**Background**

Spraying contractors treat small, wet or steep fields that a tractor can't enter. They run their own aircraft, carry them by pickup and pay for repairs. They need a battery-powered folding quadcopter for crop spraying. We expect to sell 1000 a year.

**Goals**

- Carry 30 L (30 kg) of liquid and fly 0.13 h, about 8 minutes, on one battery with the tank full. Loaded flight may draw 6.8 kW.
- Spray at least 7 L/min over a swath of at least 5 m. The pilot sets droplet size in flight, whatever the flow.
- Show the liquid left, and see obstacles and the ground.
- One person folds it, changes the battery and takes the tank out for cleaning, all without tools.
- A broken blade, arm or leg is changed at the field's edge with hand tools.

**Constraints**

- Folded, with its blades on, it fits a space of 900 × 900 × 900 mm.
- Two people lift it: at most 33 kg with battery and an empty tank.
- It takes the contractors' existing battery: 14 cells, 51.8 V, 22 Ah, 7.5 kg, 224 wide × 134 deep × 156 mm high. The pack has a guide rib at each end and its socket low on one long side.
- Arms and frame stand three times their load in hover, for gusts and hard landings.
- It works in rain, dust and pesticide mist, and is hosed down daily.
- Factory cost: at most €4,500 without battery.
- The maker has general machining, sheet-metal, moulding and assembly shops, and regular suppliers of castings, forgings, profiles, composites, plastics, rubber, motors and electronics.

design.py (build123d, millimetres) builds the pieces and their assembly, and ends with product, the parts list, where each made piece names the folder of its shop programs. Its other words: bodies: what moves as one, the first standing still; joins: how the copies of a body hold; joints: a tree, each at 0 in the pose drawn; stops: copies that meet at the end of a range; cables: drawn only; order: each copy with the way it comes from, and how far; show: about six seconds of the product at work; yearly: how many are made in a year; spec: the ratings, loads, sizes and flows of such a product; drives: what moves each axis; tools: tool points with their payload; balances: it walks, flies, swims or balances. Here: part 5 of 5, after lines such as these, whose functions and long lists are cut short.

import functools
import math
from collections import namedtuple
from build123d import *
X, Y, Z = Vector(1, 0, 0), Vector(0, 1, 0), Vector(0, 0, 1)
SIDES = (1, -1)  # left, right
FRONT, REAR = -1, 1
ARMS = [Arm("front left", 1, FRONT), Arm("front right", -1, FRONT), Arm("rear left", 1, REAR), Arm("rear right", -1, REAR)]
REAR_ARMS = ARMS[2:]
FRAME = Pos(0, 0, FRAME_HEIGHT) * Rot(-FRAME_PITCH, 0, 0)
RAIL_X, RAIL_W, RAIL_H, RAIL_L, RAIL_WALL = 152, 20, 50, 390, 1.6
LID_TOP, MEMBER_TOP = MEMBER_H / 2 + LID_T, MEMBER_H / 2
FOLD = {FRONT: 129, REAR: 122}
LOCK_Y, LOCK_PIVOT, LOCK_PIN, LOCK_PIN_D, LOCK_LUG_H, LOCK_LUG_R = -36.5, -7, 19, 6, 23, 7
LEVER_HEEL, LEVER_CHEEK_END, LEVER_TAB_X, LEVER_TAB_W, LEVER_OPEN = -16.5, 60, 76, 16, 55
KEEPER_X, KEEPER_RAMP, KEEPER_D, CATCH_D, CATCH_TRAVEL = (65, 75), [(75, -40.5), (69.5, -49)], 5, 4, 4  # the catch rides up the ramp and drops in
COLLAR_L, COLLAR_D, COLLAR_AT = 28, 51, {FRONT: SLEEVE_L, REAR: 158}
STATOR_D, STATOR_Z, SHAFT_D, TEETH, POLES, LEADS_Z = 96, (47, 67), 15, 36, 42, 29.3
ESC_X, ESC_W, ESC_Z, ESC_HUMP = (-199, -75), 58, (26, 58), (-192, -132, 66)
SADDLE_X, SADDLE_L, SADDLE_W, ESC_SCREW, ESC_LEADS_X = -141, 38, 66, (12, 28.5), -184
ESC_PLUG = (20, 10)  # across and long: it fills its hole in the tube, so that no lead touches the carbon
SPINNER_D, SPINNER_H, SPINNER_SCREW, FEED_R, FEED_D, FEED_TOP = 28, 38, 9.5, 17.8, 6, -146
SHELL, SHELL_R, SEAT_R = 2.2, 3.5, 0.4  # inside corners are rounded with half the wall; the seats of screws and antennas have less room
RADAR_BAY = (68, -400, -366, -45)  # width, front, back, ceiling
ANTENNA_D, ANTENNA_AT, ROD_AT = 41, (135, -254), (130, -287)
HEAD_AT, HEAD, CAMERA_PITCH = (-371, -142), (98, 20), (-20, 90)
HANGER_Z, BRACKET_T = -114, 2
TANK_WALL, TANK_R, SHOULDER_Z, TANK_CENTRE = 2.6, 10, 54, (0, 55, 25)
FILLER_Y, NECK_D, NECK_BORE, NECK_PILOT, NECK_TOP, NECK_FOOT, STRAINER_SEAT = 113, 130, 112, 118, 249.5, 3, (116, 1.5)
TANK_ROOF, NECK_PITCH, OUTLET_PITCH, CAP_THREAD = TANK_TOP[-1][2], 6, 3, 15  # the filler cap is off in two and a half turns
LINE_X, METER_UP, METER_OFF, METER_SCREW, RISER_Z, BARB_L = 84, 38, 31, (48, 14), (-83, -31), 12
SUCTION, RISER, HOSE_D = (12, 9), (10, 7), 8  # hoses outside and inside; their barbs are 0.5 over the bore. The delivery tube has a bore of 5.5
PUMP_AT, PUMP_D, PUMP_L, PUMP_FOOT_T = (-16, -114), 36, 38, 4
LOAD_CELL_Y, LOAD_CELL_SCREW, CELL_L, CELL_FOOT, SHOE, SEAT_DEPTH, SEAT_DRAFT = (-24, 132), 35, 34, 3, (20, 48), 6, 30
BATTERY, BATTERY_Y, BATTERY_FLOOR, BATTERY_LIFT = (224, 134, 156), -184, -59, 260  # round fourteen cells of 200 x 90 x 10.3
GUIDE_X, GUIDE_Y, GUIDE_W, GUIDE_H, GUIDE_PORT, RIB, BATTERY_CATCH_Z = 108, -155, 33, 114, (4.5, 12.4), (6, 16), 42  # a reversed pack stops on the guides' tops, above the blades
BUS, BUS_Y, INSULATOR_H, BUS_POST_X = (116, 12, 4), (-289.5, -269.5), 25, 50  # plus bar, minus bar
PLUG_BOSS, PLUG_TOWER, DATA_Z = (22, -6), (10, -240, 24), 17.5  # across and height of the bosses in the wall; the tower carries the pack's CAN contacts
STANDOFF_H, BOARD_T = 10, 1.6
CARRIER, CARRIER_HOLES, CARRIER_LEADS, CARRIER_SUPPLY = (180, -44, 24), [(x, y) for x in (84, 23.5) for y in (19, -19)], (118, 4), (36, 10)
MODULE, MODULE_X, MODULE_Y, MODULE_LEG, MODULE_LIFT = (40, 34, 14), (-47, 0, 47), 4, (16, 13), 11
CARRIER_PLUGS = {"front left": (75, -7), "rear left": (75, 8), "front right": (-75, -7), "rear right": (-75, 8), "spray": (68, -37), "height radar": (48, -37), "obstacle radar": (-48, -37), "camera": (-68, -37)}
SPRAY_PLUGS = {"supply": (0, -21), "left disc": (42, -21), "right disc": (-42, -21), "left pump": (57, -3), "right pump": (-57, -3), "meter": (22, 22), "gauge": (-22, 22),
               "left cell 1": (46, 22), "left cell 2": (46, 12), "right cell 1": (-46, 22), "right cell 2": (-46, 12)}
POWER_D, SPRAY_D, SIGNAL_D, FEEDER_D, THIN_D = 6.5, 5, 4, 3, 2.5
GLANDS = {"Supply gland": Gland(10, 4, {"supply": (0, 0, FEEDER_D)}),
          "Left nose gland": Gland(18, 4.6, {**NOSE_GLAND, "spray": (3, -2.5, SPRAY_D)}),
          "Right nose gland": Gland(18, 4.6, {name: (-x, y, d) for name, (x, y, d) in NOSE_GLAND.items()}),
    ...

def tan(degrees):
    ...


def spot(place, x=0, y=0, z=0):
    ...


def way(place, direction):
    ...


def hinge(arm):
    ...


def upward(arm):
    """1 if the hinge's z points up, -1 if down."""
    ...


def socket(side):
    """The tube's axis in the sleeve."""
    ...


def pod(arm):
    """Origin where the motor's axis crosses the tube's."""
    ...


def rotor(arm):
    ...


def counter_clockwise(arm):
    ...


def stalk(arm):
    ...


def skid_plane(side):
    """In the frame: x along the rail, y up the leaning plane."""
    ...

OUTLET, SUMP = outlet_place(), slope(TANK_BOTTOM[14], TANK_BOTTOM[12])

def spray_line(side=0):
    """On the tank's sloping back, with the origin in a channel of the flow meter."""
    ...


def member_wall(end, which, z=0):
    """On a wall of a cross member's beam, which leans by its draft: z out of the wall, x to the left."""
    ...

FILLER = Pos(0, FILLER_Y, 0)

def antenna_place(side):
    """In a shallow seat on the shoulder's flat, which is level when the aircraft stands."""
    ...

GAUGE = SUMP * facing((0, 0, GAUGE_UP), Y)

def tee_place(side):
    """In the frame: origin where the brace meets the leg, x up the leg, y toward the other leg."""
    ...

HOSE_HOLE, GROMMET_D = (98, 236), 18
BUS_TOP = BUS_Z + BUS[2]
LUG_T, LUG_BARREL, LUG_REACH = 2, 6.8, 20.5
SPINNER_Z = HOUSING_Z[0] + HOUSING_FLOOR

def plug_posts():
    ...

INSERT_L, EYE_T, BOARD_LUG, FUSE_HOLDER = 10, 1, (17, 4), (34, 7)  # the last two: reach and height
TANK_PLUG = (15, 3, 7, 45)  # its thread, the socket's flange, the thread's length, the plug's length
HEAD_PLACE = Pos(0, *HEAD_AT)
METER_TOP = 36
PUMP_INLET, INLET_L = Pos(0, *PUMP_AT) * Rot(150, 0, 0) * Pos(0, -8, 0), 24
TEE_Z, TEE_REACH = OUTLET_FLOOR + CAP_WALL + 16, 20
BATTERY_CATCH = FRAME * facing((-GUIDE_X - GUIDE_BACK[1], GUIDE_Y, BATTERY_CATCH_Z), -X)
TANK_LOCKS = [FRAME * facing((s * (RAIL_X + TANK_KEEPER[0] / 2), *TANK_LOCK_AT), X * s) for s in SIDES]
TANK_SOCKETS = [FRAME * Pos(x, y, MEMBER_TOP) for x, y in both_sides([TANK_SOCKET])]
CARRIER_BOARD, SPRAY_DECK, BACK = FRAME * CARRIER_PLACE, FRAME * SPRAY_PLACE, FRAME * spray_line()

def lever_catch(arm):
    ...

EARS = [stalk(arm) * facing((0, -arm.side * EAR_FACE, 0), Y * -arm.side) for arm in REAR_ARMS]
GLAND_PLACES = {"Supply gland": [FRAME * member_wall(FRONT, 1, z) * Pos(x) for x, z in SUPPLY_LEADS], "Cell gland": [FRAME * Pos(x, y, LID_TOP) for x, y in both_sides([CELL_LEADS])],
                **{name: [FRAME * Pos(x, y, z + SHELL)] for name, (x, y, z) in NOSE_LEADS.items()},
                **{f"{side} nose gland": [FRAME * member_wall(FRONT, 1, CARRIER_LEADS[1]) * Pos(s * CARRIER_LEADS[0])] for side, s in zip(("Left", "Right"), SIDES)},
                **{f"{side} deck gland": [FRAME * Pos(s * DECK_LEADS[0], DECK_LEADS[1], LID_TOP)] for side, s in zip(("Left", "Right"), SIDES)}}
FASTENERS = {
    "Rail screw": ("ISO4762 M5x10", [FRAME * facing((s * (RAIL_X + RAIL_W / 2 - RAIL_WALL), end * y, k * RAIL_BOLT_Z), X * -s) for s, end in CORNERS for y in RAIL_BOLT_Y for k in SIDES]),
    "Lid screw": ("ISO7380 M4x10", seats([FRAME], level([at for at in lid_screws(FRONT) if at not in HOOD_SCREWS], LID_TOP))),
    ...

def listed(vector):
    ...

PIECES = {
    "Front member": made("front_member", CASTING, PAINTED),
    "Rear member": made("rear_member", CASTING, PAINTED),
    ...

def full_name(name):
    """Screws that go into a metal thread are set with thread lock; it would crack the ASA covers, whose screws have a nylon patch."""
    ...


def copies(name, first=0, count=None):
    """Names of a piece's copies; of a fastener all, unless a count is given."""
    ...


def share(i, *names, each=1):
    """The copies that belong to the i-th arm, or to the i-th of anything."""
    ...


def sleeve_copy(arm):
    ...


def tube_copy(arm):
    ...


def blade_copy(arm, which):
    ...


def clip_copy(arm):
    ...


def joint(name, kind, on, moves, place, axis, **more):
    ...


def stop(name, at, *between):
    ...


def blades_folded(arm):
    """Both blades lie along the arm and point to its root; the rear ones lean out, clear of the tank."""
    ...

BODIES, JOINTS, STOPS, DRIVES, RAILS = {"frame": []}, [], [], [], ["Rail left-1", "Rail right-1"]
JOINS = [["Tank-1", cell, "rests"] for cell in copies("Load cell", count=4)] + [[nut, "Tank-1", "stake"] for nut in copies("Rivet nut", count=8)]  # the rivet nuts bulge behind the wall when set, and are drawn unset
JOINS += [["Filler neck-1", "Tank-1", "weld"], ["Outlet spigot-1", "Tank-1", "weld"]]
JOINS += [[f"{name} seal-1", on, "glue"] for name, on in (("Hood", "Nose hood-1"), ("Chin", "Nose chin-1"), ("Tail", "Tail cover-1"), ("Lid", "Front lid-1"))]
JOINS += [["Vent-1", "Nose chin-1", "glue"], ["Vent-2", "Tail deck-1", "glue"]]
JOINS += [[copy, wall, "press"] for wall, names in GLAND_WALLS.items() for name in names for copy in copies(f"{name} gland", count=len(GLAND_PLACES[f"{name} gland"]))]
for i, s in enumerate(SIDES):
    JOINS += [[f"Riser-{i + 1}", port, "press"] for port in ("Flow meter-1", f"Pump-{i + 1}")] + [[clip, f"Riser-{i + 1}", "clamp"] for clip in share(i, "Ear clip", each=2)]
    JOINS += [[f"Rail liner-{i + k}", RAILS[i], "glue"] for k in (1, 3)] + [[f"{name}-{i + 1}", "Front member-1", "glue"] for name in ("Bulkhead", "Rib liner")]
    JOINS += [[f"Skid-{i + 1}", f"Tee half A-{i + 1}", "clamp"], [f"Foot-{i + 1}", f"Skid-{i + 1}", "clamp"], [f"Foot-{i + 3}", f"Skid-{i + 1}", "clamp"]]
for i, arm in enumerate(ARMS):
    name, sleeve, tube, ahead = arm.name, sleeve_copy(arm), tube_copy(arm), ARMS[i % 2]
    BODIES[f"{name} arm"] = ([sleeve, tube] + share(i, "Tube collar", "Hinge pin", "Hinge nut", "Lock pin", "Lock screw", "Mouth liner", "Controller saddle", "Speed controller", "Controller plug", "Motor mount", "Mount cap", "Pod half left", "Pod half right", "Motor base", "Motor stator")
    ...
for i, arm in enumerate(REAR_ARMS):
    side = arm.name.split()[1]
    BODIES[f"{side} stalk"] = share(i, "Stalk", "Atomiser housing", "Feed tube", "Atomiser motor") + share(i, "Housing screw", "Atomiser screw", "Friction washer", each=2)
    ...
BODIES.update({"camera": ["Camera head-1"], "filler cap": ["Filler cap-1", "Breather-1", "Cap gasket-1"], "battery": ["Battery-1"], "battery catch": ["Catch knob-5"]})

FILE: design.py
JOINTS += [
    joint("camera pitch", "hinge", "frame", "camera", FRAME * HEAD_PLACE, X, range=list(CAMERA_PITCH)),
    joint("filler cap", "screw", "frame", "filler cap", FRAME * FILLER * Pos(0, 0, NECK_TOP), Z, range=[0, 360 * CAP_THREAD / NECK_PITCH], pitch=NECK_PITCH, comes_out=True),
    joint("battery catch", "slide", "frame", "battery catch", BATTERY_CATCH, Z, range=[0, CATCH_TRAVEL], holds_by=["Catch knob-5", "Catch body-5"]),
    joint("battery", "slide", "frame", "battery", FRAME * Pos(0, GUIDE_Y, 0), Z, range=[0, BATTERY_LIFT], comes_out=True, holds_by=["Catch knob-5", "Battery-1"], after={"battery catch": CATCH_TRAVEL})]
STOPS.append(stop("battery", 0, "Battery-1", "Battery tray-1"))
DRIVES.append({"joint": "camera pitch", "by": ["Camera servo-1", "Camera head-1"], "rated": 0.08, "peak": 0.25, "speed": 300})
JOINS.append(["Cap gasket-1", "Filler cap-1", "press"])  # it is sprung into the thread's relief


# Order of assembly


def put(names, place=None, direction=Z, travel=30, **more):
    """One step: these copies come from that direction of a place."""
    names = [names] if isinstance(names, str) else list(names)
    return [{"put": names, **({"from": listed(way(place, direction)), "travel": travel} if place else {}), **more}]


def drive(name, i=0, each=None, travel=None):
    """The steps that drive fasteners home, each along its axis."""
    designation, places = FASTENERS[name]
    each, ways = each or len(places), {}
    for copy, place in zip(copies(name, i * each, each), places[i * each:]):
        ways.setdefault(tuple(listed(way(place, Z))), []).append(copy)
    travel = travel or (float(designation.split("x")[1]) + 2 if "x" in designation else 14)
    return [{"put": names, "from": list(out), "travel": travel} for out, names in ways.items()]


def group(name, steps, place, direction=Z, travel=30, **more):
    return [{"group": name, "steps": steps}] + put(f"@{name}", place, direction, travel, **more)


def frame_steps():
    steps = put("Front member-1") + put(copies("Rib liner", count=2), FRAME, -Y, 12)
    for i, rail in enumerate(RAILS):
        steps += group(f"rail {i + 1}", put(rail) + put(f"Rail liner-{i + 1}", FRAME, -Y, 20) + put(f"Rail liner-{i + 3}", FRAME, Y, 20), FRAME, Z, 60)
    steps += drive("Rail screw", 0, 12, 30) + put("Rear member-1", FRAME, Y, 90) + drive("Rail screw", 1, 12, 30)
    steps += put(copies("Supply gland", count=3) + ["Left nose gland-1", "Right nose gland-1"], CARRIER_BOARD, Z, 10) + put(copies("Wall grommet", count=2), FRAME, -Z, 10)
    steps += put(copies("Insulator", count=4), FRAME, Z, 50) + drive("Insulator screw") + put(["Battery plug-1", "Plus contact-1", "Minus contact-1"], FRAME, Y, 50) + drive("Plug screw") + put(copies("Busbar", count=2), FRAME)
    steps += put(copies("Arm lug", count=8)[::2] + ["Fuse holder-1", "Board lug-1"], FRAME) + put(copies("Arm lug", count=8)[1::2], FRAME) + drive("Lug screw") + drive("Post screw")
    guides = put("Battery tray-1") + put(copies("Battery guide", count=2), FRAME, Z, 10) + drive("Guide screw")
    steps += put(copies("Bulkhead", count=2), FRAME, Z, 52) + group("tray", guides, FRAME, -Z, 120) + drive("Tray screw")
    steps += put(copies("Load cell", count=4) + copies("Tank keeper", count=2), FRAME) + drive("Load cell screw") + drive("Keeper screw")
    for i, arm in enumerate(ARMS):
        bushes = put(f"Hinge block-{i + 1}") + put(f"Hinge bush-{2 * i + 1}", hinge(arm), Z, 12) + put(f"Hinge bush-{2 * i + 2}", hinge(arm), -Z, 12) + put(f"Way liner-{i + 1}", hinge(arm), -X, 20)
        steps += group(f"{arm.name} block", bushes, hinge(arm), X) + drive("Block screw", i, 4)
        steps += put(clip_copy(arm), FRAME, X * arm.side, 10) + drive("Clip screw", i, 2) + put(share(i, "Clip nut", each=2), FRAME, X * arm.side, 6)
    return steps


def landing_gear_steps():
    steps = []
    for i, s in enumerate(SIDES):
        feet = put(f"Skid-{i + 1}") + put(f"Foot-{i + 1}", along=f"Skid-{i + 1}") + put(f"Foot-{i + 3}", along=f"Skid-{i + 1}")
        feet += [step for k in (i, i + 2) for name in ("Foot screw", "Foot nut") for step in drive(name, k, 1)]
        steps += group(f"skid {i + 1}", feet, FRAME * skid_plane(s), -Y, 50)
    steps += drive("Leg screw") + drive("Leg nut") + put(copies("Leg knob", count=2), FRAME, Y, 14)
    tee = FRAME * tee_place(1)
    return steps + put(["Tee half A-1", "Tee half B-2"], tee, Z, 20) + put("Brace-1", tee, -Z, 20) + put(["Tee half B-1", "Tee half A-2"], tee, -Z, 20) + drive("Tee screw") + drive("Tee nut")


def nose_and_tail_steps():
    carrier = put("Carrier board-1") + put(["Positioning module-1", "Flight controller-1", "Radio module-1"], CARRIER_BOARD, Z, 15) + drive("Module screw")
    steps = put(copies("Standoff", count=8), CARRIER_BOARD, Z, 10) + group("carrier", carrier, CARRIER_BOARD) + drive("Carrier screw")
    steps += put(copies("Radio antenna", count=2), FRAME, -Z, 14) + group("lid", put("Front lid-1") + put("Lid seal-1", FRAME, -Z, 5), FRAME) + drive("Lid screw")
    sensors = put("Nose chin-1") + put(["Bay gland-1", "Belly gland-1", "Vent-1"], FRAME, Z, 10) + put("Chin seal-1", FRAME, Z, 35)
    sensors += put("Height radar-1", FRAME, -Z) + drive("Radar screw") + put("Camera bracket-1", FRAME, -Z, 40) + drive("Bracket screw")
    sensors += put("Obstacle radar-1", FRAME, -Z, 70) + put(["Camera servo-1", "Camera head-1"], FRAME, -Z, 20) + drive("Cheek screw")
    hood = put("Nose hood-1") + put(copies("Satellite antenna", count=2), FRAME * antenna_place(1), Z, 12) + put(copies("Antenna nut", count=2), FRAME * antenna_place(1), -Z, 8)
    hood += put("Hood seal-1", FRAME, -Z, 35)
    steps += group("chin", sensors, FRAME, -Z, 60) + drive("Chin screw") + group("hood", hood, FRAME, Z, 60) + drive("Hood screw") + drive("Shell screw")
    deck = put("Tail deck-1") + put(["Left deck gland-1", "Right deck gland-1", "Vent-2"] + copies("Cell gland", count=2), FRAME, Z, 8) + put(copies("Tank socket", count=2), FRAME, -Z, 12)
    deck += put(copies("Socket nut", count=2), FRAME, Z, 12) + put(copies("Spacer", count=4), FRAME) + drive("Spacer screw") + put("Spray board-1", FRAME) + drive("Board screw")
    return steps + group("deck", deck, FRAME) + drive("Deck screw") + group("tail", put("Tail cover-1") + put("Tail seal-1", FRAME, -Z, 5), FRAME, Z, 50) + drive("Tail screw")


def atomiser_steps(i, arm):
    place = stalk(arm)
    head = put(f"Atomiser housing-{i + 1}") + put(f"Feed tube-{i + 1}", place, Z, 70) + put(share(i, "Atomiser motor", "Atomiser rotor"), place, Z, 75) + drive("Atomiser screw", i, 2)
    head += put(f"Atomiser disc-{i + 1}", place, -Z, 15) + drive("Disc screw", i, 1)
    stem = put(f"Stalk-{i + 1}") + put(f"Friction washer-{2 * i + 1}", place, Y, 5) + put(f"Friction washer-{2 * i + 2}", place, -Y, 5)
    steps = group(f"{arm.name} stalk", stem, place, -Z, 45) + group(f"{arm.name} atomiser", head, place, -Z) + drive("Housing screw", i, 2)
    steps += put(f"Knuckle washer-{i + 1}", EARS[i], Z, 5)
    return steps + drive("Knuckle screw", i, 1) + drive("Knuckle nut", i, 1)


def arm_steps(i, arm):
    place, name = pod(arm), arm.name
    sleeve = put(sleeve_copy(arm)) + put(f"Lock pin-{i + 1}", hinge(arm), Z * upward(arm)) + drive("Lock screw", i, 1) + put(f"Mouth liner-{i + 1}", hinge(arm), -X, 12)
    steps = put(tube_copy(arm)) + put(f"Tube collar-{i + 1}", place, -X, COLLAR_AT[arm.end] + COLLAR_L)
    steps += group(f"{name} sleeve", sleeve, place, -X, 80) + drive("Sleeve screw", i, 2)
    steps += put(f"Controller saddle-{i + 1}", place, X, 200) + drive("Saddle screw", i, 2) + put(share(i, "Speed controller", "Controller plug"), place) + drive("Controller screw", i, 4)
    motor = put(share(i, "Motor base", "Motor stator", "Motor rotor", "Motor bell") + share(i, "Bearing outer ring", "Bearing inner ring", each=2)) + put(f"Motor mount-{i + 1}", place, -Z) + drive("Motor screw", i, 4, travel=45)
    steps += group(f"{name} motor", motor, place) + put(f"Mount cap-{i + 1}", place, -Z) + drive("Clamp screw", i, 4)
    steps += put(f"Drop liner-{i - 1}", place, -Z, 16) if arm.end == REAR else []
    steps += put(f"Pod half left-{i + 1}", place, Y, 70) + put(f"Pod half right-{i + 1}", place, -Y, 70) + drive("Pod screw", i, 2)
    steps += put(f"Pod plate-{i + 1}" if arm.end == FRONT else f"Knuckle-{i - 1}", place, -Z) + drive("Locating screw", i, 2)
    steps += atomiser_steps(i - 2, arm) if arm.end == REAR else []
    steps = group(f"{name} arm", steps, hinge(arm), X, 40) + put(f"Hinge pin-{i + 1}", hinge(arm), Z * upward(arm), 65) + drive("Hinge nut", i, 1)
    swing = {"at": listed(spot(hinge(arm), LOCK_PIVOT, LOCK_Y)), "axis": listed(way(hinge(arm), -Z)), "angle": 30}
    steps += put(f"Lock lever-{i + 1}", hinge(arm), -Y, 25, turn=swing) + put(f"Lever pivot-{i + 1}", hinge(arm), Z * upward(arm), 42) + drive("Lever nut", i, 1)
    return steps + put(share(i, "Catch body", "Catch knob"), lever_catch(arm), Z, 10)


def propeller_steps(i, arm):
    place, washers = rotor(arm), share(i, "Pivot washer", each=4)
    steps = put(f"Propeller hub-{i + 1}", place) + drive("Hub screw", i, 4) + put(washers[::2], place)
    for which in (0, 1):
        steps += group(f"{arm.name} blade {which + 1}", put(blade_copy(arm, which)) + put(f"Root bush-{2 * i + which + 1}", place, Z, 14), place)
    steps += put(washers[1::2], place)
    return steps + put(share(i, "Wave washer", each=2), place) + put(f"Hub plate-{i + 1}", place) + put(share(i, "Pivot bolt", each=2), place) + drive("Plate screw", i, 2)


def tank_steps():
    mouth, sump = FRAME * OUTLET, FRAME * SUMP
    outlet = put("Outlet tee-1") + put("Outlet gasket-1", mouth, -Z, 20) + put("Outlet strainer-1", mouth, -Z, 20)
    tank = put("Tank-1") + put("Filler neck-1", FRAME, Z, 10) + put("Outlet spigot-1", mouth, Z, 10) + put(copies("Rivet nut", count=4), BACK, Y, 22) + put(copies("Rivet nut", 4, 4), sump, Y, 22)
    tank += put("Level gauge-1", sump, Y, 35) + group("outlet", outlet, mouth, Z, 50) + put("Outlet cap-1", mouth, Z, 50)
    tank += put("Flow meter-1", BACK, Y, 10) + drive("Meter screw") + put("Pump bracket-1", sump, Y, 10) + drive("Pump bracket screw")
    tank += put(copies("Riser", count=2), BACK, -Z, 20) + put(copies("Ear clip", count=4)[1::2], BACK, -Z, 55) + put(copies("Ear clip", count=4)[::2], BACK, -Z, 12)
    tank += put(copies("Pump", count=2), BACK, -Z, 30) + drive("Pump screw") + drive("Pump nut")
    steps = group("tank", tank, FRAME, Z, 380) + put(copies("Tank plug", count=2), FRAME, -Z, 12)
    steps += [step for i, place in enumerate(TANK_LOCKS) for step in put(share(i, "Tank lock body", "Tank lock knob"), place, Z, 30)]
    cap = put("Filler cap-1") + put("Cap gasket-1", FRAME, -Z, 35) + put("Breather-1", FRAME, Z, 10)
    return steps + put("Filler strainer-1", FRAME, Z, 75) + group("cap", cap, FRAME, Z, 35)


ORDER = frame_steps() + landing_gear_steps() + [step for i, arm in enumerate(ARMS) for step in arm_steps(i, arm)] + nose_and_tail_steps() + tank_steps()
ORDER += [step for i, arm in enumerate(ARMS) for step in propeller_steps(i, arm)] + put("Battery-1", FRAME, Z, BATTERY_LIFT) + put(["Catch body-5", "Catch knob-5"], BATTERY_CATCH, Z, 10)


# Electrics and hoses
# 51.8 V, 130 A in hover and 400 A at most, for seconds: battery (660 A), with its protection and power switch > anti-spark plug > two 48 mm2 busbars, fed in the middle
#   > two 10 mm2 silicone leads to each speed controller's plug (33 A, 98 A at most) > three 10 mm2 phases to its motor (64 A, 120 A at most).
# 51.8 V, 8 A: plus post > 15 A fuse > 1.5 mm2 leads > carrier board > 12 A fuse > spray cable > spray board > a 6.3 A fuse a side > both pumps and both atomiser motors, which have their drivers inside.
# From the carrier's converters: 12 V, 0.8 A for radio module and radars; 12 V, 0.5 A for the camera and its servo; 5 V, 0.8 A for flight controller and positioning module.
# From the spray board's: 12 V, 0.4 A for the flow meter and its valves; 5 V for the level gauge; 3.3 V for the controller and the load cells.
# Each speed controller is commanded over a PWM line of its own. One CAN bus at 250 kbit/s brings back their readings and the pack's current, cell voltages and heat; another serves radars, camera and spray board.
# The motors have neither brake nor encoder; they are disarmed by radio, and pulling the battery cuts all.
# The tank comes out after its two plugs and the delivery tubes' push-in ports are undone; an arm's controller unplugs from the leads, which stay with the frame.
# Behind each hinge the leads lie in the tube as a loose twist, which draws out as the arm folds. They are drawn without their plugs on the boards
# The suction hoses go over their barbs, and the delivery tubes over the feed tubes, under ear clips; they are drawn only up to the barbs' ends and without these clips
LANES = {"plus": (-5, 4.5), "minus": (-6.5, -2.5), "signal": (-2, -8), "hose": (5.5, -3.5), "disc": (4, 5)}  # through a hinge: toward the fold, and up
TWIST_START, TWIST_PITCH, TWIST_TURNS, TWIST_R = 14, {FRONT: 80, REAR: 95}, {FRONT: 2.5, REAR: 3}, 18  # about 100 mm of slack
RAIL_LANES = {"plus": (0, 4), "minus": (0, -4), "signal": (-5, 0), "spray": (4.8, 0)}  # outward, and up
PLUS, MINUS, SHEATH, HOSE = "red rubber", "black rubber", "black rubber", "#a9aaac plastic"


def cable(d, finish, *runs):
    """Through corner points, bent to 3.3 diameters at each. A run is (body, place, points)."""
    corners = [(body, spot(place, *at)) for body, place, points in runs for at in points]
    ways = [(b - a).normalized() for (_, a), (_, b) in zip(corners, corners[1:])]
    through = [(*corners[0], ways[0])]
    for (body, at), before, after in zip(corners[1:], ways, ways[1:]):
        reach = max(3.3 * d * tan(before.get_angle(after) / 2), 1)
        through += [(body, at - before * reach, before), (body, at + after * reach, after)]
    return {"d": d, "finish": finish, "through": [[body, listed(at), listed(along)] for body, at, along in through + [(*corners[-1], ways[-1])]]}


def on_frame(points, side=1, place=FRAME):
    return "frame", place, [(side * x, y, z) for x, y, z in points]


def through_hinge(arm, lane, back=42):
    """Along its lane, and on through the twist, which has six corners a turn and opens and closes over three."""
    lane, last = Vector(LANES[lane]), round(6 * TWIST_TURNS[arm.end])
    corners = [(lane + (lane.normalized() * TWIST_R - lane) * min(1, k / 3, (last - k) / 3)).rotate(Axis.Z, -60 * k) for k in range(last + 1)]
    twist = [(TWIST_START + TWIST_PITCH[arm.end] * k / 6, at.X, at.Y * upward(arm)) for k, at in enumerate(corners)]
    _, y, z = twist[0]
    return ("frame", hinge(arm), [(-back, y, z)]), (f"{arm.name} arm", hinge(arm) * socket(arm.side), [(4, y, z), *twist])


def in_pod(arm, points):
    return f"{arm.name} arm", pod(arm), [(x, y * upward(arm), z) for x, y, z in points]


def from_carrier(plug, out=16):
    return on_frame([(*CARRIER_PLUGS[plug], BOARD_T), (*CARRIER_PLUGS[plug], out)], place=CARRIER_BOARD)


def from_spray_board(plug, up=22):
    return on_frame([(*SPRAY_PLUGS[plug], BOARD_T), (*SPRAY_PLUGS[plug], up)], place=SPRAY_DECK)


def back(run):
    return run[0], run[1], run[2][::-1]


def through_gland(name, lead, *heights, copy=0):
    """Along a lead's bore; heights count from the wall on the flange's side."""
    x, y, _ = GLANDS[name].leads[lead]
    return "frame", GLAND_PLACES[name][copy], [(x, y, z) for z in heights]


def down_the_rail(lane):
    x, z = RAIL_LANES[lane]
    return [(RAIL_X + x, -250, z), (RAIL_X + x, 204, z)]


def arm_cables(arm):
    s, side, cables, plug = arm.side, arm.name.split()[1].capitalize(), [], ESC_Z[0] - ESC_PLUG[1]
    for lane, finish, y, across in (("plus", PLUS, BUS_Y[0], 3.6), ("minus", MINUS, BUS_Y[1], -3.6)):
        z = BUS_TOP + LUG_T - arm.end * LUG_BARREL / 2
        route = [(BUS_POST_X + LUG_REACH, y, z), (116, y, z)] + (down_the_rail(lane) if arm.end == REAR else [])
        cables.append(cable(POWER_D, finish, on_frame(route, s), *through_hinge(arm, lane), in_pod(arm, [(ESC_LEADS_X - 60, across, -8), (ESC_LEADS_X + 2, across, -8), (ESC_LEADS_X + 2, across, plug)])))
    route = on_frame(down_the_rail("signal") if arm.end == REAR else [], s)
    cables.append(cable(SIGNAL_D, SHEATH, from_carrier(arm.name), through_gland(f"{side} nose gland", arm.end, 26, -20), route, *through_hinge(arm, "signal"), in_pod(arm, [(ESC_LEADS_X - 5, 0, 1), (ESC_LEADS_X - 5, 0, plug)])))
    return cables + [cable(POWER_D, SHEATH, in_pod(arm, [(ESC_X[1], y, LEADS_Z), (-47, y, LEADS_Z)])) for y in (-6.6, 0, 6.6)]


def spray_cables(arm):
    s, side, line, tilts = arm.side, arm.name.split()[1], FRAME * spray_line(arm.side), f"{arm.name.split()[1]} stalk"
    (pump_y, pump_z), deck, port, tip = PUMP_AT, f"{side.capitalize()} deck gland", TANK_SOCKETS[s < 0], INLET_L + BARB_L
    suction = cable(SUCTION[0], HOSE, on_frame([(TEE_REACH, 0, TEE_Z), (TEE_REACH + 8, 0, TEE_Z)], s, FRAME * OUTLET), on_frame([(126, -64, -292)], s), on_frame([(0, 0, 76), (0, 0, tip)], place=line * PUMP_INLET))
    hose = cable(HOSE_D, HOSE, on_frame([(0, 0, METER_TOP - 16), (0, 0, 70)], place=line), on_frame([(*HOSE_HOLE, -60), (*HOSE_HOLE, -3)], s), *through_hinge(arm, "hose", 45),
                 in_pod(arm, [(-230, 11, -11), (-150, 11, -11), (-70, 0, 10), (-2.5, 0, 10), (-2.5, 0, -48)]), (tilts, stalk(arm), [(-8, 0, 4), (-8, 0, -100), (-FEED_R, 0, FEED_TOP + 10), (-FEED_R, 0, FEED_TOP)]))
    disc = cable(SIGNAL_D, SHEATH, from_spray_board(f"{side} disc"), through_gland(deck, "disc", 30, -21), *through_hinge(arm, "disc", 46),
                 in_pod(arm, [(-230, 14, -2), (-150, 14, -2), (-60, 7, 13), (4.5, 0, 13), (4.5, 0, -50)]), (tilts, stalk(arm), [(7, 0, 4), (7, 0, SPINNER_Z + SPINNER_H)]))
    cables = [suction, hose, disc]
    sensor, ends = ("meter", [on_frame([(16, -23, 40), (16, -23, 18)], place=BACK)]) if s > 0 else ("gauge", [on_frame([(-16, -8, -40)], place=BACK), on_frame([(0, 0, 24), (0, 0, 12)], place=FRAME * GAUGE)])
    pump = [on_frame([(-36, -10, 120), (-36, -10, -40), (-36, pump_y, pump_z), (-PUMP_L / 2, pump_y, pump_z)], s, line)]
    for d, name, up, x, runs in ((SIGNAL_D, f"{side} pump", 17, 1.6, pump), (THIN_D, sensor, 26, -2, [on_frame([(s * 30, -10, 120)], place=BACK), *ends])):
        cables.append(cable(d, SHEATH, from_spray_board(name, up), on_frame([(x, 0, up + 12), (x, 0, 10)], s, port)))
        cables.append(cable(d, SHEATH, on_frame([(x, 0, -TANK_PLUG[3]), (x, 0, -62)], s, port), *runs))
    for k, y in enumerate(LOAD_CELL_Y):
        start = y + CELL_L / 2
        past = [(RAIL_X + 11.5, start + 22, 28), (RAIL_X + 11.5, 182, 28)] if k == 0 else []
        route = [(RAIL_X + 4, start, 36), (RAIL_X + 4, start + 6, 36), *past, (RAIL_X + 4 - 4 * k, 196, 42 - 4 * k)]
        runs = through_gland("Cell gland", k, 14 - 3 * k, -13 - 3 * k, copy=s < 0), through_gland(deck, k, -13 - 3 * k, 24)
        cables.append(cable(THIN_D, SHEATH, on_frame(route, s), *runs, back(from_spray_board(f"{side} cell {k + 1}", 15))))
    return cables


def nose_cables():
    top, face = MODULE_Y + MODULE[1] / 2, BOARD_T + MODULE_LIFT + MODULE[2] / 2
    runs = through_gland("Left nose gland", "spray", 28, -22), on_frame(down_the_rail("spray") + [(134, 226, 3)]), through_gland("Left deck gland", "spray", -24, 34)
    cables = [cable(SPRAY_D, SHEATH, from_carrier("spray", 19), *runs, back(from_spray_board("supply", 24)))]
    (plus_x, plus_y), (minus_x, minus_y), (hole_x, hole_z) = *plug_posts(), CARRIER_SUPPLY
    starts = [[(plus_x - FUSE_HOLDER[0], plus_y, BUS_TOP + FUSE_HOLDER[1] / 2), (-hole_x, plus_y, hole_z)], [(minus_x + BOARD_LUG[0], minus_y, BUS_TOP + BOARD_LUG[1] / 2), (hole_x, minus_y, hole_z)], [member_wall(FRONT, 0, DATA_Z).position]]
    cables += [cable(FEEDER_D, finish, on_frame(start), through_gland("Supply gland", "supply", STANDOFF_H, copy=k)) for k, (start, finish) in enumerate(zip(starts, (PLUS, MINUS, SHEATH)))]
    behind = RADAR_BAY[2] - 3
    cables += [cable(FEEDER_D, SHEATH, from_carrier("obstacle radar", 30), through_gland("Bay gland", "radar", 18, -10.3)),
               cable(FEEDER_D, SHEATH, from_carrier("camera", 24), through_gland("Bay gland", "camera", 15, -6), on_frame([(2.5, behind, -60), (2.5, behind, HANGER_Z + 4)])),
               cable(FEEDER_D, SHEATH, from_carrier("height radar", 20), through_gland("Belly gland", "radar", 17, -SHELL))]
    for s, side in zip(SIDES, ("Left", "Right")):
        x = MODULE_X[0] + 8 * s
        cables.append(cable(THIN_D, SHEATH, on_frame([(x, top, face), (x, 42, face)], place=CARRIER_BOARD), on_frame([(124, -288, 42)], s), on_frame([(0, 0, -34), (0, 0, -9)], place=FRAME * antenna_place(s))))
        x = MODULE_X[2] + 8 * s
        cables.append(cable(THIN_D, SHEATH, on_frame([(x, MODULE_Y, face + MODULE[2] / 2), (x, MODULE_Y, 38)], place=CARRIER_BOARD), on_frame([(104, -350, 8)], s),
                            through_gland(f"{side} nose gland", "radio", 18, -9), on_frame([(*ROD_AT, -4), (*ROD_AT, 10 - MEMBER_TOP)], s)))
    return cables


CABLES = [c for arm in ARMS for c in arm_cables(arm)] + [c for arm in REAR_ARMS for c in spray_cables(arm)] + nose_cables()


def at_work(turns):
    return {**{f"{arm.name} rotor": 360 * turns * (1 if counter_clockwise(arm) else -1) for arm in ARMS}, "left disc": 1080 * turns, "right disc": -1080 * turns}


def for_arms(arms, **moves):
    return {f"{arm.name} {name}": value for arm in arms for name, value in moves.items()}


SHOW = [
    {"move": {**at_work(3), "camera pitch": 60, "left stalk": 12, "right stalk": 12}, "seconds": 2, "steady": True},
    {"move": {**at_work(5), "camera pitch": 0, "left stalk": 0, "right stalk": 0}, "seconds": 1.4, "steady": True},
    {"move": {**{name: value + at_work(5).get(name, 0) for arm in ARMS for name, value in blades_folded(arm).items()}, **for_arms(ARMS, catch=CATCH_TRAVEL)}, "seconds": 0.8},
    {"move": for_arms(ARMS, lock=LEVER_OPEN), "seconds": 0.4},
    {"move": for_arms(ARMS[:2], fold=FOLD[FRONT]), "seconds": 1},
    {"move": for_arms(REAR_ARMS, fold=FOLD[REAR]), "seconds": 1}]

FLOWS = [{"of": "water", "bar": 0.05, "in": listed(spot(FRAME * FILLER, z=TANK_ROOF)), "out": listed(spot(FRAME * OUTLET, s * (TEE_REACH - 2), 0, TEE_Z)), "bore": 1} for s in SIDES]

product = {
    "name": "Agricultural crop spraying drone, a folding quadcopter", "yearly": 1000, "pieces": {full_name(name): piece for name, piece in PIECES.items()},
    "bodies": BODIES, "joins": JOINS, "joints": JOINTS, "stops": STOPS, "drives": DRIVES,
    "cables": CABLES, "order": ORDER, "show": SHOW, "balances": True,
    "tools": [{"on": "Tank-1", "at": listed(spot(FRAME, *TANK_CENTRE)), "payload_kg": 30}],
    "spec": {"grams": 26500, "volts": 51.8, "watts": 6800, "run_hours": 0.13, "use": "outdoor", "flows": FLOWS},
}
